Rice, feed and fertiliser mills still stack 50 kg sacks by hand at the end of the bagging line. It is heavy work, crews are hard to keep, and the line waits whenever they tire. We build bagging lines and want to offer these customers a column-type sack palletizing robot, complete with its pick-up conveyor and steel pallet. The mills' own fitters will look after it, so they must be able to reach the wearing parts without taking the machine down.

Woven sacks come off the bagging line lying down, dusty and lumpy. They must end up in steady layers of six on a pallet that a forklift takes away. The hall is dry but full of fine dust, at 5 to 40 °C. The site supplies the interlocked fence and the works air.

We are a general machine works with machining, plate, sheet-metal and welding bays. Regular suppliers cover castings, forgings, mouldings, extrusions, coatings and automation parts.

| Need | Target or limit |
|---|---|
| Sack | up to 50 kg, about 800 × 420 mm when flattened |
| Rate | at least 300 sacks an hour |
| Stack | up to 1.8 m from the floor with light sacks; 2 t on the pallet |
| Bagging line's discharge height | 530 mm |
| Clear height in the hall | 3.6 m |
| Floor bay, with everything that moves | 5.0 × 3.5 m |
| Mass without sacks | at most 1.6 t |
| Supply | 400 V three-phase, 5 kW; air at 6 bar |
| Stopping | category 1 to IEC 60204-1; no sack dropped if power or air fails |
| Duty | two shifts a day |
| Volume | 30 a year |
| Works cost | at most USD 24,000 |

# The design

**What one sack every twelve seconds asks**

300 sacks an hour leaves 12 s a cycle. A layer of six lies two sacks deep and three wide, so the outer row is 2,052 mm from the column's centre. I estimate 40 kg for a gripper, 25 kg for trolley and wrist, 130 kg for the arm and 30 kg for its carriage. With the sack, 275 kg hangs in front of the column. At full reach that makes about 4.1 kN m about the column.

**Turn the column, or move it sideways**

A turning column needs the least floor. But sack, gripper and arm have about 800 kg m² about it. A quarter turn in 1.9 s takes 1.74 rad/s², so 1.4 kN m through a low-backlash reducer and a slewing bearing. A column that travels between conveyor and pallet needs only about 46 N m at a pinion. The cost aim decides for travel, and the price is a 2.6 m floor beam with covered rails.

The beam is welded from S235 plate. Standing free, the machine's weight would hold the loaded arm only about 1.4 times over, before any hard stop. Ballast would use up the mass limit, so eight M20 anchors hold it down.

**A travel ramp set by the guide blocks**

Two size 45 rails lie 330 mm apart. The 370 mm saddle puts the blocks at 230 mm centres, which is short for so tall a load. At 1.5 m/s² I estimate 13.5 kN on the worst block; at 3 m/s² it is 18.7 kN, and life falls by (18.7/13.5)³ = 2.7 times. I keep the gentle ramp.

About 860 kg then needs 1,290 N, but only during the ramps. The 4.8 N m motor gives 4.8 × 10 × 0.94 / 0.036 = 1,250 N continuously, and 3,700 N for short times.

**Lifting within 5 kW**

Lifting 275 kg directly takes 2.7 kN. At 0.8 m/s through an 80 % efficient worm gearbox that is 2.7 kW, and with the other motors it breaks the supply limit. A 180 kg counterweight leaves about 930 N. The 1.5 kW motor gives 4.8 × 20 × 0.8 / 0.0533 = 1,440 N. All motors together are now rated at 4.3 kW.

The weight runs inside the column, a 300 × 250 × 8 tube. Its size follows from the slabs, since bending gives only 4.1 kN m / 772 cm³ = 5 N/mm². Two 10B-1 chains carry the load; at 22 kN, either one alone would hold it eight times over.

**An arm that keeps the dust out**

A 200 × 100 × 5 tube carries two size 25 rails on its side, under a sheet hood. At the root the moment is about 3.45 kN m. Beside the hand hole that gives 3.45 kN m / 145 cm³ = 24 N/mm².

A 30 mm toothed belt moves the trolley with 2.4 × 10 × 0.94 / 0.0407 = 550 N. That is 4.8 m/s² for 115 kg. The trolley's plates and the wrist hub are aluminium 6061, because the arm carries their mass at its tip.

The wrist motor gives 1.27 × 1.25 × 80 × 0.55 = 70 N m through a hollow strain wave reducer. Sack and gripper have about 6 kg m², so it reaches full speed in under half a second, drive parts included.

**Holding a dusty sack**

Suction leaks through woven cloth, and a blower would eat into the 5 kW. Squeezing the sides at a friction of 0.3 needs 820 N a side and can burst a seam. So two jaws reach under the sack with six fingers each.

The fingers pass between rollers. At 125 mm pitch, 50 mm rollers leave 75 mm for a 24 mm finger, so 25 mm each side. If only six fingers carry the sack at their tips, the stress is 82 N × 142 mm / 256 mm³ = 45 N/mm² in 8 mm S355.

Half a sack at the fingertips opens a jaw with 245 N × 0.11 m = 27 N m. A 63 mm cylinder pulls it shut with 1,680 N × 43 mm = 72 N m. Piloted check valves trap that air if the supply fails. A press plate steadies the sack on the way.

**Conveyor and pallet**

Twenty rollers have their tops at 530 mm. A drum motor drives them through short elastic belts, and a height-adjustable roller flattens the sack. The pallet is welded from tube on flat-bar runners. With 2 t on it, the middle bearer sees about 80 N/mm².

By eye, a driver can't set the pallet within the 8 mm that the far row has to the travel limit. So the truck pushes it home against three floor stops of 80 mm rolled angle, two toward the conveyor and one toward the column.

**Making thirty a year**

Casting patterns would not pay back at this volume. Structural plates are laser cut and welded. Rail seats are milled afterwards against 4 mm shoulders, so welding distortion does not reach the guides. Seats between welded plates must stop short of them in 11 mm corner radii, to let the cutter out.

Hoods are folded 1.5 mm DC01. Shafts are turned C45, the counterweight's guide shoes are acetal, and the sack guides are stainless. Rails, reducers, motors, chains, belts, cylinders and rollers are bought.

**Cables and air**

Three cable chains follow travel, lift and reach. Each servo has one unbroken hybrid cable from the beam's connector box. Air and signals go down the hollow wrist to a rotary union, so the gripper turns without twisting them.

**Assembly and getting back in**

1. Anchor the beam and fit its rails. Lower on the saddle with its drive, then bolt on the column.
2. Fit the carriage. Crane the counterweight onto a bar through the column, add the head, and join the chains through a hatch.
3. Bolt on the arm, then trolley, belt, cables and covers.
4. Add the gripper and set the conveyor. Anchor the pallet's stops, then set the pallet against them.

The travel drive comes out through a slot in its bracket with the column standing. The arm's far cover opens onto guides, wrist and cable chain.

**Check against the brief**

- **50 kg sack:** met by calculation. The jaws stand 464 mm apart inside.
- **300 an hour:** met on paper with 340, to be tested. The worst sack is the far row's top layer: two crossings 4.6 s, two long lifts at 3 m/s² 3.9 s, two short ones 0.7 s, jaws 1.2 s, fall 0.15 s.
- **1.8 m stack:** met. The fingers reach 1,984 mm at the limit switch; setting down the top layer takes about 1,830 mm.
- **2 t pallet:** met by calculation standing on the floor; on a truck's forks, to be tested.
- **530 mm discharge:** met.
- **Hall height:** met, 3.2 m.
- **Bay:** met, about 4.25 × 3.15 m with the open gripper turning at both buffers.
- **Mass:** not shown. Robot and conveyor come to 1,420 kg by estimate and the pallet to about 115 kg, which leaves some 65 kg for the control cabinet. If that weighs more, the floor beam must become lighter; to be weighed.
- **400 V, 5 kW, 6 bar:** 400 V and 6 bar are met; 5 kW is not shown. The motors' 4.3 kW is shaft power, and losses and up to 240 W at 24 V come on top. The draw over a cycle must be worked out, and moves kept from overlapping if it passes 5 kW; the peak draw is to be tested.
- **Stopping:** partly missed. If power or air fails, spring brakes and check valves hold axes and jaws; this is to be tested. In a category 1 stop the drives brake first, then the spring brakes drop. But the control cabinet that commands this stands apart and is still to be designed: its safety circuit, size, place and mass must be worked out. The model does not have it; bay and mass leave it out.
- **Two shifts, in dust at 5 to 40 °C:** to be tested. Guide life depends on the 1.5 m/s² ramp and on cleaning, since the lift rails and chains stand open. The life of guides, chains and gearboxes at this duty is still to be calculated. Rice and feed dust can explode, so each mill must say whether its hall is a classed zone; the motors and switches are not chosen for one, and there all electrical parts must be replaced by types approved for that zone.
- **Reaching the wearing parts:** partly missed. The travel drive, reach belt and lift chains can be changed with the column standing. But the screws of the travel and lift guide blocks lie under the column's foot and the arm's root, so column or arm must come off to change those. Before I release the design, these screws must lie clear of foot and root, and each block must be able to slide off its rail with the load propped; strokes, mass and hall height must then be worked out again. The model does not have these changes yet: its screws still lie under foot and root.
- **Cost:** not costed. Travel instead of turning, the counterweight and welded plate serve it. Suppliers' prices and shop hours must be summed against the USD 24,000 before release.

Some weak spots stay open. The far row lies only 8 mm inside the travel limit, so a pallet that is left further than that from the stops by the conveyor puts this row out of reach. A switch at those stops must keep the robot from starting until the pallet touches them; the model has none yet. In a power cut the brake alone needs about 0.2 m, more than the 120 mm between limit and buffer; the 800 J buffer must then take up to 430 J. The sack drops loose for the last 50 mm, or about 110 mm where the opening fingers must clear a neighbour, so the steadiness of the layers is to be tested. Chains and jaws run in the open, so the machine may not run without its fence.

design.py (build123d, millimetres) builds the pieces and their assembly, and ends with product, the parts list, where each made piece names the folder of its shop programs. Its other words: bodies: what moves as one, the first standing still; joins: how the copies of a body hold; joints: a tree, each at 0 in the pose drawn; stops: copies that meet at the end of a range; loops: pins that close a linkage; couples: gears, screws, belts and cables; cables: drawn only; order: each copy with the way it comes from, and how far; show: about six seconds of the product at work; stands: false if it is held, hung or bolted down; mounted: what a wall, door or bench holds; slings: cloth or cord fast to two bodies; bends: pressed aside as the other moves; yearly: how many are made in a year; spec: the ratings, loads, sizes and flows of such a product; drives: what moves each axis; tools: tool points with their payload; unit: two parts of one bought reducer or screw. Part 1 of 5:

FILE: design.py
"""Travelling-column sack palletizer, with its pick-up conveyor and steel pallet.

The arm points along +x and the beam runs along y. The column's centre is the origin.
"""
import math
from collections import defaultdict, namedtuple
from contextlib import contextmanager

from build123d import *


PITCH = {3: 0.5, 4: 0.7, 5: 0.8, 6: 1, 8: 1.25, 10: 1.5, 12: 1.75, 16: 2, 18: 1, 20: 2.5, 25: 1.5}
CLEAR = {3: 3.4, 4: 4.5, 5: 5.5, 6: 6.6, 8: 9, 10: 11, 12: 13.5, 16: 17.5, 20: 22}
HEAD_BORE, HEAD_SINK, LEAD_IN = {5: 9.5, 6: 11, 8: 15, 10: 18}, {6: 6.4, 8: 9, 10: 11}, 0.5
DOWEL_SEAT, CLINCH_HOLE = {8: 7.97, 12: 11.97}, 6.4  # reamed tight for m6 dowels; for M5 self-clinching nuts
EDGE_BREAK = 0.3  # ground on the cut edges that a hand meets; small pieces are tumbled instead


def grid(xs, ys):
    return [(x, y) for x in xs for y in ys]


def pair(half, middle=0):
    return [middle - half, middle + half]


def row(count, pitch, middle=0):
    return [middle + (k - (count - 1) / 2) * pitch for k in range(count)]


def ring(count, diameter, start=0, centre=(0, 0)):
    turns = [math.radians(start + 360 * k / count) for k in range(count)]
    return [(centre[0] + diameter / 2 * math.cos(t), centre[1] + diameter / 2 * math.sin(t)) for t in turns]


def around(centres, side):
    return [spot for x, y in centres for spot in grid(pair(side / 2, x), pair(side / 2, y))]


# Profile rails to ISO 12090-1: size 45, size 30 with long blocks, and size 25
Guide = namedtuple("Guide", "size length holes pitch screw width height waist head sink top gap block_w block_l steel_l along across tap deep kg_m block_g")
TRAVEL_GUIDE = Guide(45, 2480, 24, 105, 12, 45, 38, 33, 20, 17, 70, 9.5, 86, 139.4, 97, 60, 60, 10, 17, 10.4, 2730)
LIFT_GUIDE = Guide(30, 2380, 30, 80, 8, 28, 26, 20.5, 14, 12, 45, 6, 60, 120.4, 93, 60, 40, 8, 10, 4.5, 1160)
REACH_GUIDE = Guide(25, 1690, 28, 60, 6, 23, 22, 16.6, 11, 9, 40, 5.5, 48, 84, 58, 35, 35, 6, 8, 3.2, 510)
SHOULDER = 4  # rails and rack lie against this datum edge, on bare seats that are milled after welding
SEAT_STOCK, SEAT_CORNER = 1, 11  # a seat that lies between welded plates ends short of them, in round corners
FACING_STOCK = 5  # the column's foot and the arm's root are faced after welding

# Floor beam; its y sizes count from its middle
BEAM_Y, BEAM_END, BEAM_W, BEAM_H = 450, 1297, 456, 375
SIDE_T, FLOOR_T, RIB_T, END_T, FOOT_T, SOLE_T = 10, 8, 8, 6, 12, 12
BEAM_INSIDE = BEAM_W - 2 * SIDE_T
FOOT_Y, FOOT_W, FOOT_TOE, KNEE_Z, LIP_Z, LIP_TOP, LIP_W = 1133, 880, 72, 190, 325, 396, 380
SOLE_W, SOLE_L, SOLE_Y = 900, 100, 1102
LEVELLING_SCREWS = grid(pair(415), [-10])
ANCHORS = grid(pair(365) + pair(275), [-10])
RIBS, RIB_SILL, RIB_GAP, RIB_CORNER = row(7, 340), 178, 270, 10
RAIL_BAR_W, RAIL_BAR_T, TRAVEL_RAIL_X, TRAVEL_RAIL_Z = 80, 20, 165, 348
RAIL_BAR_LAND, RAIL_BAR_SEAM = 10, 8  # room for the welds to the buffer bars and the side
RAIL_BAR_X = (BEAM_INSIDE - RAIL_BAR_W) / 2
BELLOWS_W, BELLOWS_H, PLEATS, PLEAT_DEPTH, BELLOWS_FRAME_T = 470, 64, 32, 40, 3
BELLOWS_SCREWS = grid(row(3, 150), [387])
TRAVEL = [-550, 1450]  # bellows, rails, rack and hanger leave 50 more at each end for the buffers' stroke

# Travel drive
MODULE, PINION_TEETH, PINION_W, PINION_X, PINION_Y, PINION_Z = 3, 24, 30, 87, -110, 320
PINION_R = MODULE * PINION_TEETH / 2
RACK_TEETH, RACK_SIDE, RACK_HOLE_Z, RACK_HOLES = 229, 29, 12, row(17, 125)
RACK_Y = PINION_Y + 48 * math.pi * MODULE
RACK_Z = PINION_Z - PINION_R + MODULE - RACK_SIDE
RACK_BAR_T, RACK_BAR_H = 15, 110
RACK_SEAT_X, RACK_BAR_Z = RIB_GAP / 2 - RACK_BAR_T, RIB_SILL + RIB_CORNER + RACK_BAR_H / 2
HANGER_X, HANGER_T, HANGER_SCREWS, HANGER_DOWELS = 45, 20, row(4, 66), pair(140)
DOWEL_SLOT_W, DOWEL_SLOT_L, DOWEL_SLOT_DEPTH = 8.03, 20, 14  # in the saddle: the hanger's second dowel only clocks it
HANGER_FIXTURE = grid(row(3, 120), [390]) + grid([-45, 100], [260])  # hold the hanger on the mill
TRAVEL_PILOT, SHAFT_SLOT, TRAVEL_MOTOR_X, TRAVEL_MOTOR_Y = 80, 37, -48, -25
TRAVEL_REDUCER_SCREWS = ring(4, 100, 45)
TRAVEL_BUFFER_X, TRAVEL_BUFFER_Z, TRAVEL_BUFFER_D, TRAVEL_BUFFER_L = HANGER_X + HANGER_T / 2, 355, 80, 80
BUFFER_BAR_H, BUFFER_BAR_T, STRIKER_T, STRIKER_SCREWS = 40, 25, 10, grid([0], [0, 25])
RAIL_BAR_L = 2 * (BEAM_END - END_T - BUFFER_BAR_T)
HANGER_END = BEAM_Y + RAIL_BAR_L / 2 - TRAVEL_BUFFER_L - STRIKER_T - TRAVEL[1]
TRAVEL_SWITCH, HANGER_WAY_Z = (35, 220), 290

# Three-track switches and their flags
SWITCH_L, SWITCH_W, SWITCH_H, SWITCH_SEAT, SWITCH_PLUG, TRACK, TRACK_X = 60, 66, 38, 15, (-40, 0, 18), 22, 12
SWITCH_SCREWS = grid([-18], pair(TRACK))
# A flag's raised length and height, and how far before the buffer it trips: further than the drive needs to stop from full speed
Flag = namedtuple("Flag", "length height early")
TRAVEL_FLAG, LIFT_FLAG, REACH_FLAG = Flag(170, 11, 120), Flag(100, 20, 60), Flag(70, 15, 45)
FLAG_W, FLAG_T, FLAG_FOOT, FLAG_SCREW, FLAG_SLOT, HOME = 20, 1.2, 34, 19, 12, 350

# Saddle and column
SADDLE_W, SADDLE_L, SADDLE_T, SKIRT_T, SKIRT_H = 464, 370, 25, 3, 68
SADDLE_SEAT, SADDLE_REBATE, HANGER_GROOVE = TRAVEL_RAIL_Z + TRAVEL_GUIDE.top, 3, 50  # milled seats of blocks and hanger
SADDLE_Z = SADDLE_SEAT - SADDLE_REBATE
SADDLE_SHOULDERS = pair(TRAVEL_RAIL_X - TRAVEL_GUIDE.block_w / 2 - 0.5, 0.5)  # only the front blocks touch theirs
TRAVEL_BLOCKS = grid(pair(TRAVEL_RAIL_X), pair(115))
FIXTURE_HOLES = grid(pair(100), pair(115))  # hold the saddle on the mill
SKIRT_Z, SKIRT_SCREWS, EAR_Y, EAR_T = 382, pair(75), 122, 1.5
EDGE_Z = SADDLE_Z + SADDLE_T / 2
BASE_Z, BASE_T = SADDLE_Z + SADDLE_T, 20
COLUMN_BOLTS = grid(row(4, 140), pair(160)) + grid(pair(210), pair(56))
COLUMN_DOWELS = grid([0], pair(160))
COLUMN_D, COLUMN_W, COLUMN_WALL, COLUMN_Z, COLUMN_TOP = 300, 250, 8, BASE_Z + BASE_T, 2875
GUSSET_L, GUSSET_H, GUSSET_T, GUSSET_Y = 75, 66, 10, 100
PAD_W, PAD_T, PAD_Y, PLUG_WELD_Y, LIFT_RAIL_Y, LIFT_RAIL_Z = 65, 15, 76.5, 55, 90, 1668
PAD_L = 2350  # under the blocks' whole way, with room for the mill's collet nut at foot and flange
LIFT_RAIL_X = COLUMN_D / 2 + PAD_T
DROP_X, DROP_LANES = -183, (-22, 10)  # cables down to the travel switch and motor
RISER_X, RISER_Y, RISER_CLAMPS, CLAMP_SCREW_Y = -170, 87, row(5, 400, 1925), 67
TRUNK_SCREW_X, TRUNK_LANES, TRUNK_CLAMPS = -25, [(18, 8), (36, 10), (54, 10), (72, 10)], row(3, 210, 1390)
LEAD_HEIGHT, LEAD_CLAMP_H = -RISER_X - COLUMN_D / 2, 32
HATCH_Z, HATCH_W, HATCH_H, HATCH_CORNER, HATCH_LAP, HATCH_T, HATCH_SCREWS = 1905, 160, 200, 30, 20, 3, grid(pair(90), pair(80))
RING_D, RING_WALL, RING_W, RING_SEAT = 90, 16, 24, 12
LIFT = [-905, 970]

# Head
HEAD_L, HEAD_W, HEAD_X, FLANGE_T, HEAD_T = 460, 330, 35, 8, 15
HEAD_Z = COLUMN_TOP + FLANGE_T + HEAD_T
HEAD_BOLTS = grid(pair(205, HEAD_X), pair(143))
CHAIN_PITCH, CHAIN_Y, SPROCKET_TEETH, IDLER_TEETH = 15.875, 14, 21, 17  # roller chain 10B-1, ISO 606
SPROCKET_R, IDLER_R = (CHAIN_PITCH / 2 / math.sin(math.pi / n) for n in (SPROCKET_TEETH, IDLER_TEETH))
SHAFT_X, SHAFT_H, IDLER_H = 140, 110, 50
CHAIN_X = SHAFT_X + SPROCKET_R
FRONT_LINKS, CHAIN_LINKS = 75, 155
GEARBOX_Y, GEARBOX_W, WORM_OFFSET, LIFT_MOTOR_X = 105, 120, 95, -180
GEARBOX_SCREWS = grid(pair(60), pair(40))
STAND_R, STAND_T, STAND_Y, STAND_SCREWS = 92, 20, -47, pair(60)
STAND_SHIM_T, STAND_DOWELS, GEARBOX_DOWELS = 1, pair(30), grid([-25], pair(40))
HEAD_DOWEL_L, DIAMOND_D, DIAMOND_LAND = 24, 7.94, 1.5  # the gearbox's second pin takes up 0.15 each way along their line
CAP_D, CAP_T, CAP_SCREWS = 150, 4, ring(4, 124, 45)
BEARING_D, BEARING_W, BEARING_SHOULDER = 52, 15, 46  # ball bearing 6205
GUARD_T, GUARD_W, GUARD_WRAP, GUARD_SCREWS = 1.5, 109, 110, [-90, -25]
CHEEK_X, CHEEK_H, CHEEK_T, CHEEK_Y, CHEEK_SCREWS = (-185, 78), 90, 15, 26, [-110, 55]
GEARBOX_FEET = [(SHAFT_X + x, GEARBOX_Y + y) for x, y in GEARBOX_SCREWS]
STAND_FEET = [(SHAFT_X + x, STAND_Y - STAND_T / 2) for x in STAND_SCREWS]
GEARBOX_PINS = [(SHAFT_X + x, GEARBOX_Y + y) for x, y in GEARBOX_DOWELS]
STAND_PINS = [(SHAFT_X + x, STAND_Y - STAND_T / 2) for x in STAND_DOWELS]
CHEEK_FEET = grid(CHEEK_SCREWS, pair(CHEEK_Y + CHEEK_T / 2))
SHAFT_D, SEAT_D, JOURNAL_D, SHAFT_SHOULDER, SHAFT_END, COLLAR = 40, 35, 25, 42, 166, 9.45
SHAFT_KEYS = [(12, 28, -25, SHAFT_D), (12, 28, 25, SHAFT_D), (10, 63, GEARBOX_Y, SEAT_D)]  # DIN 6885 A
KEY_H, KEY_DEPTH = 8, 5

# Counterweight
SLAB_L, SLAB_W, SLAB_T, SLABS, SHOE_T, SHOE_PLAY, YOKE_T, TIE_RODS = 272, 222, 50, 6, 10, 2, 20, grid(pair(90), [0])
PIT, TIE_ROD_L, NOTCH_W, NOTCH_BACK, PROP_D = 55, 435, 130, 35, 22  # the pit is deeper than the upper buffer's stroke, so the chains stay taut
WEIGHT_Z = COLUMN_Z + PIT + LIFT[1]

# Lift carriage; heights count from its middle
CARRIAGE_X, CARRIAGE_Z, CARRIAGE_W, CARRIAGE_H, CARRIAGE_T = LIFT_RAIL_X + LIFT_GUIDE.top, 1635, 270, 360, 20
LIFT_BLOCKS, CARRIAGE_LIP, RING_X = grid(pair(LIFT_RAIL_Y), pair(125)), LIFT_RAIL_Y + LIFT_GUIDE.block_w / 2, CARRIAGE_X + CARRIAGE_T / 2
ARM_BOLTS = grid(pair(90), [125, -63]) + grid(pair(42), [140]) + grid(pair(30), [-120])  # two lie inside the spine, under its tension flange
ARM_DOWELS, ROOT_CABLE, LIFT_SWITCH_Z = [(90, 0), (-40, -70)], (0, -85), -20
ANCHOR_BLOCK_Z, ANCHOR_BLOCK_L, ANCHOR_BLOCK_D, ANCHOR_BLOCK_H, ANCHOR_SCREWS = 118, 96, 35, 30, pair(36)

# Arm; heights count from the hood's lower edge
ARM_X, ARM_Z, ARM_L, ARM_W, ARM_H, NOSE, HOOD_T = CARRIAGE_X + CARRIAGE_T, 1482, 2180, 250, 330, 130, 1.5
ARM_INSIDE = ARM_W - 2 * HOOD_T
ROOT_T, ROOT_SCREWS, TRAY_SCREWS, TRAY_SCREW_Z = 20, [43, 284], row(6, 355, 1250), 34
TRAY_T, TRAY_H, SLOT_W, BRUSH_H, TRAY_X = 1.5, 48, 130, 13, (22, ARM_L - 5)
TRAY_BEARER_L, TRAY_BEARER_W, TRAY_BEARER_T, TRAY_BEARERS, TRAY_BEARER_SCREWS = 232, 30, 8, [35, 2104], [88, 108]
HOOD_BEND, HOOD_SEAM, HOOD_HOLE = 2, ARM_L - NOSE - 20, (2050, 314)
HOOD_LIP, COVER_SCREWS, COVER_SCREW_Z = 28, row(5, 440, 1100), 315
GLAND_L, GLAND, GLAND_W, GLAND_H, JOINT_SCREWS = 190, (375, 1725), 44, 104, [170, 220]
SPINE_W, SPINE_H, SPINE_WALL, SPINE_L, SPINE_Y, SPINE_Z = 100, 200, 5, 2035, -62, 1698
SPINE_FACE, SPINE_LOW, SPINE_TOP = SPINE_Y + SPINE_W / 2, SPINE_Z - SPINE_H / 2, SPINE_Z + SPINE_H / 2
BOSS_D, BOSS_H, BOSSES = 20, ARM_Z + ARM_H - HOOD_T - SPINE_TOP, row(3, 750, 1200)
HAND_HOLE_X, HAND_HOLE_L, HAND_HOLE_H, HAND_HOLE_CORNER = 110, 150, 120, 40
STRIP_L, STRIP_LAND, STRIP_W, STRIP_T, STRIP_Z, REACH_RAIL_X, REACH_RAIL_Z = 1720, 3, 35, 15, 67.5, 1410, 70
WRIST_X, REACH = 1320, [-620, 800]

# Reach drive
BELT_PITCH, BELT_W, PULLEY_TEETH, PULLEY_W, BELT_Y, BELT_Z, DRIVE_X, BELT_SPAN = 8, 30, 32, 38, -93, 1540, 330, 1984
PULLEY_R = BELT_PITCH * PULLEY_TEETH / 2 / math.pi
BELT_BACK, BELT_LAND, BELT_TOOTH = 1.55, 0.69, 3.2  # HTD 8M, from the pitch line
LUG_Y, MOTOR_LUG_T, IDLER_LUG_T, IDLER_LUG_L, REACH_PILOT = -71, 10, 15, 62, 60
REACH_REDUCER_SCREWS, REACH_MOTOR_X, REACH_MOTOR_Y = ring(4, 100, 45), 395, 45
STOP_T, STOP_L, STOP_W = 12, 85, 2 * STRIP_Z + STRIP_W
REACH_BUFFER_L, SHOCK_D, SHOCK_L, SHOCK_PROUD, SHOCK_NUT_H = 40, 25, 110, 8, 8
IDLER_BEARINGS, JACK_FACE = [7, 27], -32

# Trolley and wrist
TROLLEY_L, TROLLEY_T, TROLLEY_Y = 220, 15, SPINE_FACE + STRIP_T + REACH_GUIDE.top
TROLLEY_BACK, TROLLEY_MID = TROLLEY_Y + TROLLEY_T, TROLLEY_Y + TROLLEY_T / 2
REACH_BLOCKS = grid(pair(65), pair(REACH_RAIL_Z))
SHELF_Z, SHELF_T, SHELF_BACK, SHELF_SCREWS, ARCH_W, ARCH_H = 1510, 15, 74, pair(66) + pair(88), 84, 46
SHELF_TOP = SHELF_Z + SHELF_T
KNEE_X, KNEE_T, KNEE_L, KNEE_H, KNEE_SCREW_Z, KNEE_SCREWS = 102, 12, 75, 66, 50, [25, 60]
CLAMP_X, CLAMP_L, CLAMP_W, CLAMP_BACK_T, CLAMP_SCREWS = -8 * BELT_PITCH, 80, 45, 8, grid(pair(25), pair(18))
BELT_CHANNEL_W, BELT_CHANNEL_H = BELT_W + 0.5, 2
WRIST_BODY, WRIST_FLANGE_T, WRIST_OUT, WRIST_IN, WRIST_REGISTER = 115, 11, 25, 39.5, 60
WRIST_SCREWS, OUTPUT_SCREWS, INPUT_SCREWS = ring(12, 132, 15), ring(12, 76, 15), ring(6, 45, 30)
WRIST_MOTOR_Y, MOTOR_PLATE_Z, MOTOR_PLATE_T, MOTOR_PLATE_SCREWS, WRIST_MOTOR_SCREWS = 90, 1582, 12, pair(36), ring(4, 70, 45)
SHIMS, SHIM_T, MOTOR_PLATE_W = 2, 0.5, 88  # shims set the wrist belt's tension
WRIST_WAY, SWITCH_WAY, REACH_SWITCH_X = (-70, 1593), -90, -30
WRIST_TEETH, MOTOR_TEETH, WRIST_PULLEY_W = 40, 32, 21
WRIST_PULLEY_D, MOTOR_PULLEY_D = (5 * teeth / math.pi - 1.14 for teeth in (WRIST_TEETH, MOTOR_TEETH))  # HTD 5M

# Rotary union in the hub; the sleeve and its stay keep the stator, hose and lead from turning
UNION_D, UNION_H, UNION_COLLAR, UNION_SCREWS, UNION_SCREW_L, UNION_LANE = 58, 45, 16, pair(60), 16, 4.5
SLEEVE_D, SLEEVE_BORE, SLEEVE_SEAT, SLEEVE_SEAT_L, SLEEVE_Z, SLEEVE_L, SLEEVE_FLATS, SLEEVE_FLAT_L = 32, 24, 25, 12, 1473, 109, 28, 8
STAY_Z, STAY_W, STAY_T, STAY_H, STAY_SCREWS = 1577, 48, 3, 26, grid(pair(12), [18])

# Wrist hub; its tool face has six M10 on a circle of 100 and a 63 H7 recess
HUB_Z, HUB_D, HUB_H = 1405, 125, 61
NECK_D, HUB_FLANGE_T, HUB_SPIGOT_H, HUB_BORE, RECESS_D, RECESS_H, HUB_PORT_Z = 96, 9, 2.5, 35, 63, 62, 37
HUB_L = SHELF_Z - WRIST_OUT - HUB_Z
TOOL_SCREWS, TOOL_DOWEL = ring(6, 100, 30), (50, 0)

# Gripper; x and y count from the wrist's axis, heights of a jaw from its shaft
FRAME_L, FRAME_W, FRAME_T, TAIL_X, TAIL_W, WING = 240, 450, 15, -270, 140, (-196, -166)
FRAME_Z = HUB_Z - FRAME_T
PIVOT_Y, PIVOT_Z, PIVOT_D, PIVOT_PLAY, JAW_SHAFT_L, JAW_OPEN = 200, 1352, 25, 0.08, 216, 60
BLOCK_X, BLOCK_T, BLOCK_W, BLOCK_SCREWS, BUSH_D, BUSH_FLANGE = 60.8, 25, 50, pair(16), 32, 3.5
SWING_X, SWING_T, SWING_R, LEVER, PIN_D = 97, 15, 23, 50, 16
EYE_D = 18  # H7 seat of a wrapped bush to ISO 3547, under each rod clevis
SPRING_PIN_D, SPRING_PIN_L, SPRING_PIN_WALL, SPRING_PIN_CHAMFER, SPRING_PIN_SLOT = 6, 40, 1.2, 1.3, 0.72  # ISO 8752
PIN_WAY_D = 7  # a swing arm's pin is punched out through it
CYLINDER_X = {"far": -176, "near": SWING_X}  # each as its own jaw sees it, so both lie toward the column
LONG_SHAFT_END = CYLINDER_X["far"] + SWING_X - JAW_SHAFT_L / 2
LEVER_PIN = (-LEVER * math.sin(math.radians(JAW_OPEN / 2)), -LEVER * math.cos(math.radians(JAW_OPEN / 2)))
CYLINDER_L = 309  # pin to pin, shut
FORK_GAP, FORK_W, FORK_L, CYLINDER_LUG_T, CLEVIS_W = 21, 45, 37, 20, 32  # rear fork ISO 15552 AB6 and rod clevis ISO 8140, for bore 63
CYLINDER_Y, CYLINDER_Z = PIVOT_Y + LEVER_PIN[0] - CYLINDER_L, PIVOT_Z + LEVER_PIN[1]
JAW_T, JAW_OUT, JAW_TOP, JAW_LOW, JAW_BEND, JAW_SCREW_Z = 8, 40, -17, -286, 14, -60
NECK_W, WINDOW_D, WINDOW_Z, BAR_TOP, BAR_LOW = 236, 125, -92, -156, -192
FINGERS, FINGER_PITCH, FINGER_W = 6, 125, 24
FINGER_L = 150  # under the sack
PRESS_SCREWS, PRESS_D, PRESS_T, PRESS_DROP, PRESS_STROKE = around([(0, 0)], 32.5), 200, 8, 151, 100
PRESS_L = 44 + PRESS_STROKE
PRESS_PORTS = [9, PRESS_L - 8]
VALVE_X, VALVE_L, VALVE_W, VALVE_H, VALVE_SCREWS, HOSE_Z = -265, 90, 190, 48, grid([-245], pair(50)), 1360
SACK_SENSOR = (0, 120)

# Cable chains: bend radius, height, width, link, and the lengths of the fixed and the moving run
Chain = namedtuple("Chain", "radius height width link fixed moving")
TRAVEL_CHAIN, TRAVEL_LOOP = Chain(150, 45, 80, 67, 790, 330), (-300, -170, 520)
CHAIN_ARM_Y = 85
LIFT_CHAIN, LIFT_LOOP = Chain(75, 40, 60, 47, 555, 505), (93, 175, 1145)
REACH_CHAIN, REACH_LOOP = Chain(125, 25, 40, 49, 370, 460), (1780, 97, 1621)
CHAIN_END, CHAIN_END_T, CHAIN_SCREWS, ANGLE_T, ANGLE_W, ANGLE_FOOT = 25, 5, pair(13), 5, 50, 32
CHAIN_TRAY_Y, CHAIN_TRAY_L, CHAIN_TRAY_W, CHAIN_TRAY_T, CHAIN_TRAY_SCREWS = 35, 1220, 122, 3, row(4, 380)
CHAIN_TRAY_Z = TRAVEL_LOOP[2] - TRAVEL_CHAIN.radius - TRAVEL_CHAIN.height / 2
CHAIN_TRAY_SCREW_Z = -35

# Junction boxes: middle of the back, and width, height and depth
BASE_BOX, BASE_BOX_SIZE = (-BEAM_W / 2, 900, 285), (220, 160, 115)
COLUMN_BOX, COLUMN_BOX_SIZE = (-COLUMN_D / 2, -5, 970), (160, 110, 70)
ARM_BOX, ARM_BOX_SIZE = (345, SPINE_FACE, 1660), (110, 80, 60)
CONVEYOR_BOX_SIZE, AIR_UNIT = (90, 70, 50), (-BEAM_W / 2, 1200, 250)
PLUG_L, BOX_EAR, BOX_EAR_T, AIR_UNIT_SCREWS = 25, 12, 3, grid(pair(45), [35])
BASE_EARTH, COLUMN_EARTH, ARM_EARTH = (900, 120), (-35, 1130), (480, 1685)  # each in a 16 mm spot that is masked from the coat
TERMINAL_L, TERMINAL_T, SERRATED_T = 20, 1, 0.6

# Conveyor; y counts from its middle
CONVEYOR_Y, CONVEYOR_W, CONVEYOR_T, CONVEYOR_X, CONVEYOR_LOW, NOTCH_Z, TOOTH_W = 1280, 730, 4, (1233, 3658), 380, 450, 54
LANE = -65  # the guides lead the sack along this line, where the far fingers swing clear of the belt cover
ROLLERS, ROLLER_Z, ROLLER_D, ROLLER_HEAD_D, SPARE_HOLE_Z = [1258 + k * FINGER_PITCH for k in range(20)], 505, 50, 43, 478
BELT_TRACKS = [CONVEYOR_W / 2 - 31, CONVEYOR_W / 2 - 12]
NEAR_TOP, FAR_TOP, BELT_COVER_W = 525, 538, 40
TOOTH_CORNER = 2
CONVEYOR_OUT = CONVEYOR_W / 2 + CONVEYOR_T
LEG_W, LEG_D, LEG_WALL, LEG_Z, LEG_PLATE_T, TIE, TIE_WALL, TIE_Z = 60, 40, 4, 141, 16, 40, 3, 300
TALL_LEG_X, TALL_LEG_TOP, SHORT_LEG_X, SHORT_LEG_TOP, LEG_BOLTS = 3588, 530, 1320, 448, [400, 432]
UPRIGHT_X, UPRIGHT_W, UPRIGHT_T, UPRIGHT_Z, UPRIGHT_SLOT, UPRIGHT_BOLTS = (ROLLERS[12] + ROLLERS[13]) / 2, 152, 6, (240, 940), (480, 908), [404, 434]
EDGE_SLOTS, EDGE_SLOT_L = [315, 435], 100
FLATTENER_D, FLATTENER_Z = 130, 718
GUIDE_X, GUIDE_Z, GUIDE_Y, GUIDE_T = (2355, 3655), (540, 640), 240, 5
POSTS, POST_W, POST_T, POST_Z, POST_BOLT_Z, GUIDE_SCREW_Z, GUIDE_SCREWS = [ROLLERS[11], ROLLERS[16]], 50, 5, (333, 556, 622), 420, 600, pair(12)
DRUM, DRUM_D, DRUM_GLAND, DRUM_PLATE_BOLTS = (3742, 385), 80, (0, -30, 13 - CONVEYOR_W / 2), [345, 365]
DRUM_GUARD_X, DRUM_GUARD_Z, DRUM_GUARD_T, DRUM_GUARD_SCREWS = 5, 85, 2.5, grid(pair(12, 5), [62])
DRUM_BELT = Vector(DRUM[0] - ROLLERS[-1], 0, DRUM[1] - ROLLER_Z)
BELT_GUARD_W, BELT_GUARD_H, BELT_GUARD_T, BELT_GUARD_ENDS = 66, 18, 1.2, (-8, DRUM_BELT.length + 30)
STANDOFF_D, STANDOFF_L, STANDOFFS = 7.1, 25, [60, 110]  # along the drum belt, inside its loop
ARRIVAL, ARRIVAL_H, ARRIVAL_SCREWS = (1410, 500), 85, grid([0], pair(12))
CONVEYOR_BOX = (3430, CONVEYOR_Y + CONVEYOR_OUT, 440)
CONVEYOR_EARTH, LEAD_CLIPS, CLIP_LANE = (3310, 420), grid([1700, 2300, 3000], [446]), 14

# Pallet and sacks
PALLET, PALLET_L, PALLET_W = (1650, 0), 1890, 1230
RUNNER_W, RUNNER_T, STUMP, STUMP_H, BEARER_W, BEARER_H, SLAT_W, SLAT_H = 70, 5, 60, 115, 60, 40, 60, 40
PALLET_WALL, BEARER_WALL = 2, 4
PALLET_STOP_H, PALLET_STOP_T, PALLET_STOP_L, PALLET_STOP_ROOT = 80, 8, 120, 10  # rolled angle
SLATS, BEARERS, STUMPS = row(12, (PALLET_L - SLAT_W) / 11), row(5, (PALLET_W - BEARER_W) / 4), row(3, (PALLET_L - STUMP) / 2)
SACK_L, SACK_W, SACK_H, HELD_L, HELD_W, HELD_H = 800, 420, 88, 770, 460, 135
SACKS = grid(pair(SACK_L / 2 + 2), row(3, SACK_W + 2))


# ---------------------------------------------------------------- features that many pieces share

ON = (Align.CENTER, Align.CENTER, Align.MIN)
X, Y, Z = Vector(1, 0, 0), Vector(0, 1, 0), Vector(0, 0, 1)


def holes(diameter, spots):
    """Round holes in the open sketch."""
    with Locations(*spots):
        Circle(diameter / 2, mode=Mode.SUBTRACT)


def area(x0, x1, y0, y1, radius=0, mode=Mode.ADD):
    """A rectangle between limits in the open sketch."""
    with Locations(((x0 + x1) / 2, (y0 + y1) / 2)):
        if radius:
            RectangleRounded(x1 - x0, y1 - y0, radius, mode=mode)
        else:
            Rectangle(x1 - x0, y1 - y0, mode=mode)


def outline(*corners, mode=Mode.ADD):
    """A polygon in the open sketch."""
    turn = sum(a[0] * b[1] - a[1] * b[0] for a, b in zip(corners, corners[1:] + corners[:1]))
    Polygon(*(corners if turn > 0 else corners[::-1]), align=None, mode=mode)


def both_sides(*half):
    return [*half, *[(-x, y) for x, y in half[::-1]]]


def block(x0, x1, y0, y1, z0, z1, mode=Mode.ADD):
    """A box between limits in the open part."""
    with Locations(((x0 + x1) / 2, (y0 + y1) / 2, z0)):
        Box(x1 - x0, y1 - y0, z1 - z0, align=ON, mode=mode)


def pegs(diameter, length, starts, way=Z, mode=Mode.ADD):
    """Cylinders in the open part, from their starts along a direction."""
    with Locations(*[Plane(start, z_dir=way).location for start in starts]):
        Cylinder(diameter / 2, length, align=ON, mode=mode)


def bores(diameter, depth, starts, way=Z):
    pegs(diameter, depth, starts, way, Mode.SUBTRACT)


def lead_in(diameter, starts, way):
    """A chamfer at the mouths of bores in the open part."""
    with Locations(*[Plane(start, z_dir=way).location for start in starts]):
        Cone(diameter / 2 + LEAD_IN, diameter / 2, LEAD_IN, align=ON, mode=Mode.SUBTRACT)


def break_edges(thickness, size):
    """In the open part: a chamfer along a sheet's outline and slots, on both faces. Round holes stay square, for screws and clinch nuts."""
    normals = defaultdict(list)
    for face in faces():
        for edge in face.edges():
            normals[edge].append(face.normal_at(edge @ 0.5))
    sharp = [edge for edge, ways in normals.items() if ways[0].dot(ways[-1]) < 0.5]
    if size:
        chamfer([edge for edge in sharp if not edge.is_closed and abs(edge.length - thickness) > 0.01], size)


def countersinks(spots):
    """In the open part: seats in the face z = 0 for M8 heads to ISO 10642."""
    with Locations(*spots):
        Cone(9, CLEAR[8] / 2, 9 - CLEAR[8] / 2, align=ON, mode=Mode.SUBTRACT)


def disc(diameter, z0, z1, mode=Mode.ADD):
    pegs(diameter, z1 - z0, [(0, 0, z0)], Z, mode)


def level(spots, z):
    return [(x, y, z) for x, y in spots]


def folded(line, thickness, radius):
    """In the open sketch: the section of a folded sheet, which lies to the left of the line."""
    points = [Vector(*p) for p in line]
    ways = [(b - a).normalized() for a, b in zip(points, points[1:])]
    lefts = [Z.cross(w) for w in ways]
    inner = [p + (a + b) * (thickness / (1 + a.dot(b))) for p, a, b in zip(points, lefts[:1] + lefts, lefts + lefts[-1:])]
    face = Face(Wire.make_polygon(points + inner[::-1]))
    for k, (a, b) in enumerate(zip(ways, ways[1:]), 1):
        radii = (radius + thickness, radius) if a.cross(b).Z > 0 else (radius, radius + thickness)
        for corner, r in zip((points[k], inner[k]), radii):
            face = face.fillet_2d(r, [face.vertices().sort_by_distance(corner)[0]])
    add(face)


def flat_bar(length, width, thickness, *drilled):
    """A bar along x that lies on z = 0, with sets of (diameter, spots) through it."""
    with BuildPart() as bar:
        with BuildSketch():
            Rectangle(length, width)
            for diameter, spots in drilled:
                holes(diameter, spots)
        extrude(amount=thickness)
    return bar.part


def box_tube(width, height, wall, length, edge=0):
    """A hollow section that stands on z = 0; ends that stay open are chamfered by edge, inside and out."""
    with BuildPart() as tube:
        with BuildSketch():
            RectangleRounded(width, height, 2 * wall)
            RectangleRounded(width - 2 * wall, height - 2 * wall, wall, mode=Mode.SUBTRACT)
        extrude(amount=length)
        if edge:
            chamfer(faces().filter_by(Axis.Z).edges(), edge)
    return tube.part


def turned(*profile):
    """A round piece about z from the corners (diameter, z) of its section."""
    with BuildPart() as piece:
        with BuildSketch(Plane.XZ):
            outline(*[(d / 2, z) for d, z in profile])
        revolve(axis=Axis.Z)
    return piece.part


def annulus(bore, diameter, height):
    return turned((bore, 0), (diameter, 0), (diameter, height), (bore, height))


def rail_holes(guide, y=0):
    return grid(row(guide.holes, guide.pitch), [y])


def block_holes(guide):
    return grid(pair(guide.along / 2), pair(guide.across / 2))


def seat_bar(length, width, thickness, shoulder, *drilled):
    """A flat bar with a seat at z = thickness, on the +y side of its datum shoulder."""
    with BuildPart() as bar:
        add(flat_bar(length, width, thickness + SHOULDER, *drilled))
        block(*pair(length / 2), shoulder, width / 2, thickness, thickness + SHOULDER, Mode.SUBTRACT)
    return bar.part


def pocket_bar(length, width, thickness, shoulder, land, seam, *drilled):
    """A seat bar between welded plates. It stays as rolled for a land at each end, and for any seam along its -y edge."""
    top, back = thickness + SHOULDER + SEAT_STOCK, seam - width / 2 if seam else -width
    with BuildPart() as bar:
        add(flat_bar(length, width, top, *drilled))
        for y, z in ((back, thickness + SHOULDER), (shoulder, thickness)):
            with BuildSketch(Plane.XY.offset(z)):
                area(*pair(length / 2 - land), y, width, SEAT_CORNER)
            extrude(amount=top - z, mode=Mode.SUBTRACT)
    return bar.part


def flag_middles(flag, ends):
    """Along an axis: one limit, home, and the other limit."""
    beyond = flag.length / 2 - flag.early
    return ends[0] - beyond, ends[1] - HOME, ends[1] + beyond


def flag_screws(flag, middle=0):
    return pair(flag.length / 2 + FLAG_SCREW, middle)


def switch_flag(flag):
    """A hat of sheet along x on slotted feet, so that its trip point can be set."""
    half = flag.length / 2 - FLAG_T
    with BuildPart() as hat:
        with BuildSketch(Plane.XZ):
            folded(both_sides((-half - FLAG_T - FLAG_FOOT, 0), (-half, 0), (-half, flag.height - FLAG_T)), FLAG_T, FLAG_T)
        extrude(amount=FLAG_W / 2, both=True)
        with BuildSketch():
            with Locations(*grid(flag_screws(flag), [0])):
                SlotCenterToCenter(FLAG_SLOT, CLEAR[5])
        extrude(amount=FLAG_T, mode=Mode.SUBTRACT)
    return hat.part


# The flags' middles: along the axis, and across it
TRAVEL_FLAGS = [(TRAVEL_SWITCH[0] + TRACK_X + y, z) for y, z in zip(flag_middles(TRAVEL_FLAG, TRAVEL), row(3, TRACK, TRAVEL_SWITCH[1]))]
LIFT_FLAGS = [(CARRIAGE_Z + LIFT_SWITCH_Z + TRACK_X + z, y) for z, y in zip(flag_middles(LIFT_FLAG, LIFT), row(3, TRACK))]
REACH_FLAGS = [(WRIST_X + REACH_SWITCH_X + TRACK_X + x, z) for x, z in zip(flag_middles(REACH_FLAG, REACH), row(3, TRACK, SPINE_Z))]


# ---------------------------------------------------------------- floor beam

BEAM_SIDE = both_sides((FOOT_Y, SOLE_T), (FOOT_Y, KNEE_Z), (FOOT_Y + FOOT_T, KNEE_Z), (BEAM_END, LIP_Z), (BEAM_END, BEAM_H))


def make_beam_back(edge=EDGE_BREAK):
    with BuildPart() as side:
        with BuildSketch():
            outline(*BEAM_SIDE)
            holes(6, [(CHAIN_TRAY_Y + y - BEAM_Y, CHAIN_TRAY_Z + CHAIN_TRAY_SCREW_Z) for y in CHAIN_TRAY_SCREWS])  # for the chain tray
            holes(5, grid(pair(BASE_BOX_SIZE[0] / 2 + BOX_EAR, BASE_BOX[1] - BEAM_Y), [BASE_BOX[2]]) + [(BASE_EARTH[0] - BEAM_Y, BASE_EARTH[1])])
            holes(6, [(AIR_UNIT[1] - BEAM_Y + y, AIR_UNIT[2] + z) for y, z in AIR_UNIT_SCREWS])
        extrude(amount=SIDE_T)
        break_edges(SIDE_T, edge)
    return side.part


def make_beam_front(edge=EDGE_BREAK):
    with BuildPart() as side:
        with BuildSketch():
            outline(*BEAM_SIDE)
        extrude(amount=SIDE_T)
        break_edges(SIDE_T, edge)
    return side.part


def make_beam_floor():
    return flat_bar(BEAM_INSIDE, 2 * FOOT_Y, FLOOR_T)


def make_beam_rib():
    with BuildPart() as rib:
        with BuildSketch():
            area(*pair(BEAM_INSIDE / 2), SOLE_T + FLOOR_T, TRAVEL_RAIL_Z - RAIL_BAR_T)
            chamfer(vertices(), 15)  # room for the long seams
            area(*pair(RIB_GAP / 2), RIB_SILL, BEAM_H, RIB_CORNER, Mode.SUBTRACT)
        extrude(amount=RIB_T)
    return rib.part


def make_beam_end():
    with BuildPart() as end:
        with BuildSketch(Plane.YZ):
            folded([(FOOT_Y + FOOT_T - 1 - BEAM_END, KNEE_Z), (0, LIP_Z), (0, LIP_TOP)], END_T, 8)
        extrude(amount=BEAM_INSIDE / 2, both=True)
        for x0, x1 in ((-BEAM_W, -LIP_W / 2), (LIP_W / 2, BEAM_W)):  # the lip rises inside the bellows
            block(x0, x1, -END_T, 0, BEAM_H, LIP_TOP, Mode.SUBTRACT)
        bores(5, END_T, [(x, 0, z) for x, z in BELLOWS_SCREWS], -Y)
    return end.part


def make_buffer_bar():
    return flat_bar(BEAM_INSIDE, BUFFER_BAR_H, BUFFER_BAR_T, (12, [(TRAVEL_BUFFER_X, 0)]))


def make_beam_foot(edge=EDGE_BREAK):
    with BuildPart() as foot:
        with BuildSketch():
            outline(*both_sides((FOOT_W / 2, SOLE_T), (FOOT_W / 2, FOOT_TOE), (BEAM_W / 2, KNEE_Z)))
        extrude(amount=FOOT_T)
        break_edges(FOOT_T, edge)
    return foot.part


def make_beam_sole(edge=EDGE_BREAK):
    with BuildPart() as sole:
        add(flat_bar(SOLE_W, SOLE_L, SOLE_T, (CLEAR[20], ANCHORS), (16, LEVELLING_SCREWS)))
        break_edges(SOLE_T, edge)
    return sole.part


RAIL_BAR_SHOULDER, RACK_SHOULDER = RAIL_BAR_X - TRAVEL_RAIL_X - TRAVEL_GUIDE.width / 2, RACK_Z - RACK_BAR_Z


def make_rail_bar():
    return pocket_bar(RAIL_BAR_L, RAIL_BAR_W, RAIL_BAR_T, RAIL_BAR_SHOULDER, RAIL_BAR_LAND, RAIL_BAR_SEAM,
                      (TRAVEL_GUIDE.screw, rail_holes(TRAVEL_GUIDE, RAIL_BAR_X - TRAVEL_RAIL_X)))


def make_rack_bar():
    """The rack stands on its shoulder, which sets the mesh."""
    rack = [(BEAM_Y - RACK_Y - y, RACK_SHOULDER + RACK_HOLE_Z) for y in RACK_HOLES]
    flags = [(BEAM_Y - y, z - RACK_BAR_Z) for middle, z in TRAVEL_FLAGS for y in flag_screws(TRAVEL_FLAG, middle)]
    return seat_bar(2 * FOOT_Y, RACK_BAR_H, RACK_BAR_T, RACK_SHOULDER, (8, rack), (5, flags))


def make_travel_flag():
    return switch_flag(TRAVEL_FLAG)


def make_chain_tray(edge=EDGE_BREAK):
    """Along x; its back lies on y = 0 and the chain on z = 0."""
    with BuildPart() as tray:
        with BuildSketch(Plane.YZ):
            folded([(CHAIN_TRAY_W, 25), (CHAIN_TRAY_W, 0), (0, 0), (0, -50)], CHAIN_TRAY_T, 3)
        extrude(amount=CHAIN_TRAY_L / 2, both=True)
        bores(CLEAR[6], CHAIN_TRAY_T, [(x, 0, CHAIN_TRAY_SCREW_Z) for x in CHAIN_TRAY_SCREWS], Y)
        end = TRAVEL_LOOP[1] + TRAVEL_CHAIN.fixed - CHAIN_END - CHAIN_TRAY_Y
        bores(CLEAR[5], CHAIN_TRAY_T, [(end, y - TRAVEL_LOOP[0] - BEAM_W / 2, 0) for y in CHAIN_SCREWS], -Z)
        break_edges(CHAIN_TRAY_T, edge)
    return tray.part


# ---------------------------------------------------------------- saddle and column

def make_saddle():
    sunk = around(TRAVEL_BLOCKS, TRAVEL_GUIDE.across) + grid([TRAVEL_BUFFER_X], HANGER_SCREWS)
    dowel_hole, dowel_slot = grid([TRAVEL_BUFFER_X], HANGER_DOWELS)
    with BuildPart() as saddle:
        with BuildSketch():
            Rectangle(SADDLE_W, SADDLE_L)
            area(DROP_X - 17, DROP_X + 73, -35, 35, 13, Mode.SUBTRACT)  # cable way
            holes(CLEAR[10], sunk)
            holes(16, COLUMN_BOLTS)
            holes(CLEAR[6], FIXTURE_HOLES)
            holes(DOWEL_SEAT[12], COLUMN_DOWELS)
            holes(8, [dowel_hole])
        extrude(amount=SADDLE_T)
        for x0, x1 in ((-SADDLE_W / 2, SADDLE_SHOULDERS[0]), pair(HANGER_GROOVE / 2, TRAVEL_BUFFER_X), (SADDLE_SHOULDERS[1], SADDLE_W / 2)):
            block(x0, x1, *pair(SADDLE_L / 2), 0, SADDLE_REBATE, Mode.SUBTRACT)
        bores(HEAD_BORE[10], HEAD_SINK[10], level(sunk, SADDLE_T), -Z)
        lead_in(DOWEL_SEAT[12], level(COLUMN_DOWELS, SADDLE_T), -Z)
        lead_in(8, level([dowel_hole], SADDLE_REBATE), Z)
        with BuildSketch(Plane.XY.offset(SADDLE_REBATE)):
            with Locations(dowel_slot):
                SlotOverall(DOWEL_SLOT_L, DOWEL_SLOT_W, rotation=90)
        extrude(amount=DOWEL_SLOT_DEPTH, mode=Mode.SUBTRACT)
        chamfer(saddle.edges(Select.LAST).group_by(Axis.Z)[0], LEAD_IN)
        for side in (-1, 1):
            bores(5, 12, [(side * SADDLE_W / 2, y, SADDLE_T / 2) for y in SKIRT_SCREWS + pair(EAR_Y)], X * -side)
    return saddle.part


def make_drive_hanger():
    half = HANGER_END
    with BuildPart() as hanger:
        with BuildSketch():
            outline((-half, SADDLE_SEAT), (-half, 285), (-150, 262), (-70, 262), (-5, 186), (72, 186), (half, 310), (half, SADDLE_SEAT))
            with Locations((PINION_Y, PINION_Z)):
                holes(TRAVEL_PILOT, [(0, 0)])
                holes(CLEAR[10], TRAVEL_REDUCER_SCREWS)
            area(-half, PINION_Y, *pair(SHAFT_SLOT / 2, PINION_Z), mode=Mode.SUBTRACT)  # the drive comes out here, with the column standing
            with Locations(TRAVEL_SWITCH):
                holes(5, SWITCH_SCREWS)
            holes(24, [(DROP_LANES[0], HANGER_WAY_Z)])  # cable way
            holes(CLEAR[6], HANGER_FIXTURE)
        extrude(amount=HANGER_T)
        for side in (-1, 1):
            bores(8, 14, [(side * half, TRAVEL_BUFFER_Z + z, HANGER_T / 2) for _, z in STRIKER_SCREWS], X * -side)
        lead_in(TRAVEL_PILOT, [(PINION_Y, PINION_Z, 0)], Z)
        bores(10, 24, [(y, SADDLE_SEAT, HANGER_T / 2) for y in HANGER_SCREWS], -Y)
        dowels = [(y, SADDLE_SEAT, HANGER_T / 2) for y in HANGER_DOWELS]
        bores(DOWEL_SEAT[8], 14, dowels, -Y)
        lead_in(DOWEL_SEAT[8], dowels, -Y)
    return hanger.part


def make_striker_plate():
    with BuildPart() as striker:
        add(flat_bar(TRAVEL_BUFFER_D, TRAVEL_BUFFER_D, STRIKER_T, (CLEAR[8], STRIKER_SCREWS)))
        countersinks(STRIKER_SCREWS)
    return striker.part


def make_saddle_skirt(edge=EDGE_BREAK):
    with BuildPart() as skirt:
        add(flat_bar(SADDLE_L, SKIRT_H, SKIRT_T, (CLEAR[5], grid(SKIRT_SCREWS + pair(EAR_Y), [EDGE_Z - SKIRT_Z - SKIRT_H / 2]))))
        break_edges(SKIRT_T, edge)
    return skirt.part


def make_column_base(edge=EDGE_BREAK):
    with BuildPart() as base:
        with BuildSketch():
            RectangleRounded(SADDLE_W, SADDLE_L, 6)
            area(DROP_X - 14, DROP_X + 14, -35, 35, 12, Mode.SUBTRACT)  # cable way
            holes(CLEAR[16], COLUMN_BOLTS)
            holes(12, COLUMN_DOWELS)
            holes(8, [(RING_X, 0)])
        extrude(amount=BASE_T)
        lead_in(12, level(COLUMN_DOWELS, 0), Z)
        break_edges(BASE_T, edge)
    return base.part


def make_column_tube():
    chain_z = TRAVEL_LOOP[2] + TRAVEL_CHAIN.radius + TRAVEL_CHAIN.height / 2
    back = grid([COLUMN_BOX[1]], pair(COLUMN_BOX_SIZE[0] / 2 + BOX_EAR, COLUMN_BOX[2])) + grid([CLAMP_SCREW_Y], RISER_CLAMPS) + [COLUMN_EARTH]
    arm = [(CHAIN_ARM_Y + y, chain_z + ANGLE_FOOT) for y in CHAIN_SCREWS]
    far = [(LIFT_LOOP[0] - LIFT_CHAIN.radius - LIFT_CHAIN.height / 2 - ANGLE_FOOT, LIFT_LOOP[2] + LIFT_CHAIN.fixed - CHAIN_END + z) for z in CHAIN_SCREWS]
    with BuildPart() as tube:
        add(box_tube(COLUMN_D, COLUMN_W, COLUMN_WALL, COLUMN_TOP - COLUMN_Z))
        for d, on_back, on_far in ((5, back, grid([TRUNK_SCREW_X], TRUNK_CLAMPS) + [(x, HATCH_Z + z) for x, z in HATCH_SCREWS]), (6, arm, far)):
            bores(d, COLUMN_WALL, [(-COLUMN_D / 2, y, z - COLUMN_Z) for y, z in on_back], X)
            bores(d, COLUMN_WALL, [(x, COLUMN_W / 2, z - COLUMN_Z) for x, z in on_far], -Y)
        bores(5, COLUMN_WALL, [(COLUMN_D / 2, y, z - COLUMN_Z) for middle, y in LIFT_FLAGS for z in flag_screws(LIFT_FLAG, middle)], -X)
        bores(PROP_D, COLUMN_D, [(-COLUMN_D / 2, 0, WEIGHT_Z - PROP_D / 2 - COLUMN_Z)], X)  # a bar through here carries the unchained weight
        with BuildSketch(Plane((0, COLUMN_W / 2, HATCH_Z - COLUMN_Z), X, Y)):  # hatch for the propped weight's chain links and anchor nuts
            RectangleRounded(HATCH_W, HATCH_H, HATCH_CORNER)
        extrude(amount=-COLUMN_WALL, mode=Mode.SUBTRACT)
    return tube.part


def make_hatch_cover():
    with BuildPart() as cover:
        with BuildSketch():
            RectangleRounded(HATCH_W + 2 * HATCH_LAP, HATCH_H + 2 * HATCH_LAP, 10)
            holes(CLEAR[5], HATCH_SCREWS)
        extrude(amount=HATCH_T)
    return cover.part


def make_lift_flag():
    return switch_flag(LIFT_FLAG)


def make_column_gusset():
    with BuildPart() as gusset:
        with BuildSketch():
            outline((10, 0), (GUSSET_L, 0), (GUSSET_L, 10), (25, GUSSET_H), (0, GUSSET_H), (0, 10))
        extrude(amount=GUSSET_T)
    return gusset.part


PAD_SHOULDER = LIFT_RAIL_Y - PAD_Y - LIFT_GUIDE.width / 2


def make_rail_pad():
    plug_welds = grid(row(LIFT_GUIDE.holes - 1, LIFT_GUIDE.pitch), [PLUG_WELD_Y - PAD_Y])
    return seat_bar(PAD_L, PAD_W, PAD_T, PAD_SHOULDER, (LIFT_GUIDE.screw, rail_holes(LIFT_GUIDE, LIFT_RAIL_Y - PAD_Y)), (12, plug_welds))


def head_blank():
    """In the open sketch: the outline and the cable way that flange and head plate share."""
    area(*pair(HEAD_L / 2, HEAD_X), *pair(HEAD_W / 2), 6)
    area(RISER_X - 16, RISER_X + 12, *pair(20, RISER_Y), 10, Mode.SUBTRACT)


def make_column_flange(edge=EDGE_BREAK):
    with BuildPart() as flange:
        with BuildSketch():
            head_blank()
            RectangleRounded(COLUMN_D - 2 * COLUMN_WALL, COLUMN_W - 2 * COLUMN_WALL, COLUMN_WALL, mode=Mode.SUBTRACT)
            area(*pair(15, round(CHAIN_X)), -32, 32, 6, Mode.SUBTRACT)
            holes(20, GEARBOX_FEET[1:] + STAND_FEET[1:])  # for screw heads
            holes(CLEAR[8], [(RING_X, 0)])
            holes(CLEAR[12], HEAD_BOLTS)
        extrude(amount=FLANGE_T)
        break_edges(FLANGE_T, edge)
    return flange.part


def chain_angle(reach, offset=0):
    """Carries a cable chain's end: its foot lies on z = 0 toward +y, and the chain on y = 0, centred at x = -offset and z = reach."""
    with BuildPart() as angle:
        with BuildSketch(Plane.YZ.offset(ANGLE_W / 2)):
            folded([(0, reach + 23), (0, 0), (ANGLE_FOOT + 10, 0)], ANGLE_T, ANGLE_T)
        extrude(amount=ANGLE_W + offset, dir=-X)
        bores(CLEAR[6], ANGLE_T, level(grid(CHAIN_SCREWS, [ANGLE_FOOT]), 0))
        bores(5, ANGLE_T, [(-offset, 0, reach + z) for z in CHAIN_SCREWS], Y)
    return angle.part

def make_travel_chain_arm():
    return chain_angle(-TRAVEL_LOOP[0] - COLUMN_D / 2, TRAVEL_LOOP[1] + TRAVEL_CHAIN.moving - CHAIN_END - CHAIN_ARM_Y)


def make_column_chain_angle():
    return chain_angle(LIFT_LOOP[1] - COLUMN_W / 2)


def make_carriage_chain_angle():
    return chain_angle(LIFT_LOOP[1] - CARRIAGE_W / 2)


def make_trolley_chain_angle():
    return chain_angle(REACH_LOOP[1] - TROLLEY_BACK)


# ---------------------------------------------------------------- head and counterweight

def make_head_plate(edge=EDGE_BREAK):
    with BuildPart() as plate:
        with BuildSketch():
            head_blank()
            for x in (0, round(CHAIN_X)):
                area(*pair(15, x), -32, 32, 6, Mode.SUBTRACT)
            holes(12, HEAD_BOLTS)
            holes(CLEAR[10], GEARBOX_FEET + STAND_FEET)
            holes(CLEAR[8], CHEEK_FEET)
            holes(DOWEL_SEAT[8], GEARBOX_PINS + STAND_PINS)
            holes(8, [(RING_X, 0)])
        extrude(amount=HEAD_T)
        break_edges(HEAD_T, edge)
    return plate.part


STAND_FOOT = STAND_SHIM_T - SHAFT_H


def make_bearing_stand():
    with BuildPart() as stand:
        with BuildSketch():
            Circle(STAND_R)
            area(*pair(STAND_R), STAND_FOOT, 0)
            holes(BEARING_SHOULDER, [(0, 0)])
            holes(6, CAP_SCREWS)
        extrude(amount=STAND_T)
        disc(BEARING_D, STAND_T - BEARING_W, STAND_T, Mode.SUBTRACT)  # seat of a 6205 bearing, H7
        lead_in(BEARING_D, [(0, 0, STAND_T)], -Z)
        bores(10, 29, [(x, STAND_FOOT, STAND_T / 2) for x in STAND_SCREWS], Y)
        bores(8, 12, [(x, STAND_FOOT, STAND_T / 2) for x in STAND_DOWELS], Y)
        bores(5, 12, [(STAND_R, y, STAND_T / 2) for y in GUARD_SCREWS], -X)
    return stand.part


def make_stand_shim():
    """Ground to the gearbox's measured centre height, so that the stand's bearing lies in line with it."""
    return flat_bar(2 * STAND_R, STAND_T, STAND_SHIM_T, (CLEAR[10], grid(STAND_SCREWS + STAND_DOWELS, [0])))


def make_bearing_cap():
    with BuildPart() as cap:
        with BuildSketch():
            Circle(CAP_D / 2)
            holes(CLEAR[6], CAP_SCREWS)
        extrude(amount=CAP_T)
        disc(BEARING_SHOULDER, 0, 1, Mode.SUBTRACT)  # clears the inner ring
    return cap.part


def make_sprocket_guard():
    end = Vector(3 * STAND_R, 0).rotate(Axis.Z, GUARD_WRAP)
    with BuildPart() as guard:
        with BuildSketch():
            Circle(STAND_R + GUARD_T)
            Circle(STAND_R, mode=Mode.SUBTRACT)
            outline((0, 0), (3 * STAND_R, 0), (end.X, end.Y), mode=Mode.INTERSECT)
            area(STAND_R, STAND_R + GUARD_T, 2 - SHAFT_H, 0)
        extrude(amount=GUARD_W)
        bores(CLEAR[5], GUARD_T, [(STAND_R, y, GUARD_W - STAND_T / 2) for y in GUARD_SCREWS], X)
    return guard.part


BEARING_Y, JOURNAL_K6 = STAND_Y - STAND_T, JOURNAL_D + 0.01
HEAD_SHAFT = [(JOURNAL_D - 2, BEARING_Y + 0.5), (JOURNAL_K6, BEARING_Y + 1.5), (JOURNAL_K6, BEARING_Y + BEARING_W), (31, BEARING_Y + BEARING_W), (31, -SHAFT_SHOULDER),
              (SHAFT_D - 2, -SHAFT_SHOULDER), (SHAFT_D - 0.02, 1 - SHAFT_SHOULDER), (SHAFT_D - 0.02, -COLLAR), (48, -COLLAR), (48, COLLAR), (SHAFT_D - 0.02, COLLAR),
              (SHAFT_D - 0.02, SHAFT_SHOULDER - 0.5), (SHAFT_D - 1, SHAFT_SHOULDER), (SEAT_D - 0.02, SHAFT_SHOULDER), (SEAT_D - 0.02, SHAFT_END - 1), (SEAT_D - 2, SHAFT_END)]


def make_head_shaft():
    with BuildPart() as shaft:
        add(turned((0, HEAD_SHAFT[0][1]), *HEAD_SHAFT, (0, SHAFT_END)))
        for width, length, z, diameter in SHAFT_KEYS:
            with BuildSketch(Plane.YZ.offset(diameter / 2 - KEY_DEPTH)):
                with Locations((0, z)):
                    SlotOverall(length, width, rotation=90)
            extrude(amount=KEY_DEPTH, mode=Mode.SUBTRACT)
        bores(12, 28, [(0, 0, SHAFT_END)], -Z)
    return shaft.part


def make_shaft_washer():
    return annulus(CLEAR[12], 50, 5)


def make_idler_cheek():
    with BuildPart() as cheek:
        with BuildSketch():
            area(*CHEEK_X, 0, CHEEK_H)
            chamfer(vertices().group_by(Axis.Y)[-1], 10)
            area(-150, -125, 18, CHEEK_H - 15, 8, Mode.SUBTRACT)  # takes the sling that lifts the head
            holes(16, [(IDLER_R, IDLER_H)])
        extrude(amount=CHEEK_T)
        bores(8, 18, [(x, 0, CHEEK_T / 2) for x in CHEEK_SCREWS], Y)
    return cheek.part


AXLE_END = CHEEK_Y + CHEEK_T
IDLER_AXLE = [(14, -AXLE_END), (15.97, 1 - AXLE_END), (15.97, -2), (22, -2), (22, 2), (15.97, 2), (15.97, AXLE_END - 1), (14, AXLE_END)]


def make_idler_axle():
    return turned((0, -AXLE_END), *IDLER_AXLE, (0, AXLE_END))


def make_weight_slab():
    return flat_bar(SLAB_L, SLAB_W, SLAB_T, (CLEAR[16], TIE_RODS))


def make_weight_top_slab():
    with BuildPart() as slab:
        add(make_weight_slab())
        with BuildSketch():
            area(*pair(NOTCH_W / 2), -NOTCH_BACK, SLAB_W, 20)  # a spanner reaches the anchors' nuts from the hatch
        extrude(amount=SLAB_T, mode=Mode.SUBTRACT)
    return slab.part


def make_weight_sole():
    return flat_bar(SLAB_L, SLAB_W, YOKE_T, (16, TIE_RODS))


def make_weight_yoke():
    return flat_bar(SLAB_L, SLAB_W, YOKE_T, (CLEAR[16], TIE_RODS), (CLEAR[12], grid([0], pair(CHAIN_Y))), (12, grid(pair(50), [0])))  # tapped for two lifting eyes


def make_weight_shoe():
    with BuildPart() as shoe:
        with BuildSketch():
            RectangleRounded(COLUMN_D - 2 * (COLUMN_WALL + SHOE_PLAY), COLUMN_W - 2 * (COLUMN_WALL + SHOE_PLAY), 20)
            holes(CLEAR[16], TIE_RODS)
        extrude(amount=SHOE_T)
    return shoe.part


# ---------------------------------------------------------------- carriage and arm

LIFT_BLOCK_SCREWS = [(y + across, z + along) for y, z in LIFT_BLOCKS for along, across in block_holes(LIFT_GUIDE)]


def make_lift_carriage(edge=EDGE_BREAK):
    anchor_screws = grid(ANCHOR_SCREWS, [ANCHOR_BLOCK_Z])
    chain_z = LIFT_LOOP[2] + LIFT_CHAIN.moving - CHAIN_END - CARRIAGE_Z
    with BuildPart() as carriage:
        with BuildSketch(Plane.XY.offset(-SHOULDER)):
            RectangleRounded(CARRIAGE_W, CARRIAGE_H, 6)
            holes(CLEAR[8], LIFT_BLOCK_SCREWS)
            holes(CLEAR[10], anchor_screws)
            holes(16, ARM_BOLTS)
            holes(DOWEL_SEAT[12], ARM_DOWELS)
            holes(24, [ROOT_CABLE])
            holes(5, [(y, LIFT_SWITCH_Z + z) for z, y in SWITCH_SCREWS])
        extrude(amount=CARRIAGE_T + SHOULDER)
        block(-CARRIAGE_W / 2, CARRIAGE_LIP, *pair(CARRIAGE_H / 2), -SHOULDER, 0, Mode.SUBTRACT)  # the far blocks lie against the lip
        if edge:
            rims = [rim for face in faces().filter_by(Axis.Z) for rim in face.outer_wire().edges()]
            chamfer([rim for rim in rims if abs(rim.center().X - CARRIAGE_LIP) > 0.01], edge)
        bores(HEAD_BORE[8], HEAD_SINK[8], level(LIFT_BLOCK_SCREWS, CARRIAGE_T), -Z)
        bores(HEAD_BORE[10], HEAD_SINK[10], level(anchor_screws, CARRIAGE_T), -Z)
        lead_in(DOWEL_SEAT[12], level(ARM_DOWELS, CARRIAGE_T), -Z)
        bores(6, 12, [(CARRIAGE_W / 2, chain_z + z, CARRIAGE_T / 2) for z in CHAIN_SCREWS], -X)
    return carriage.part
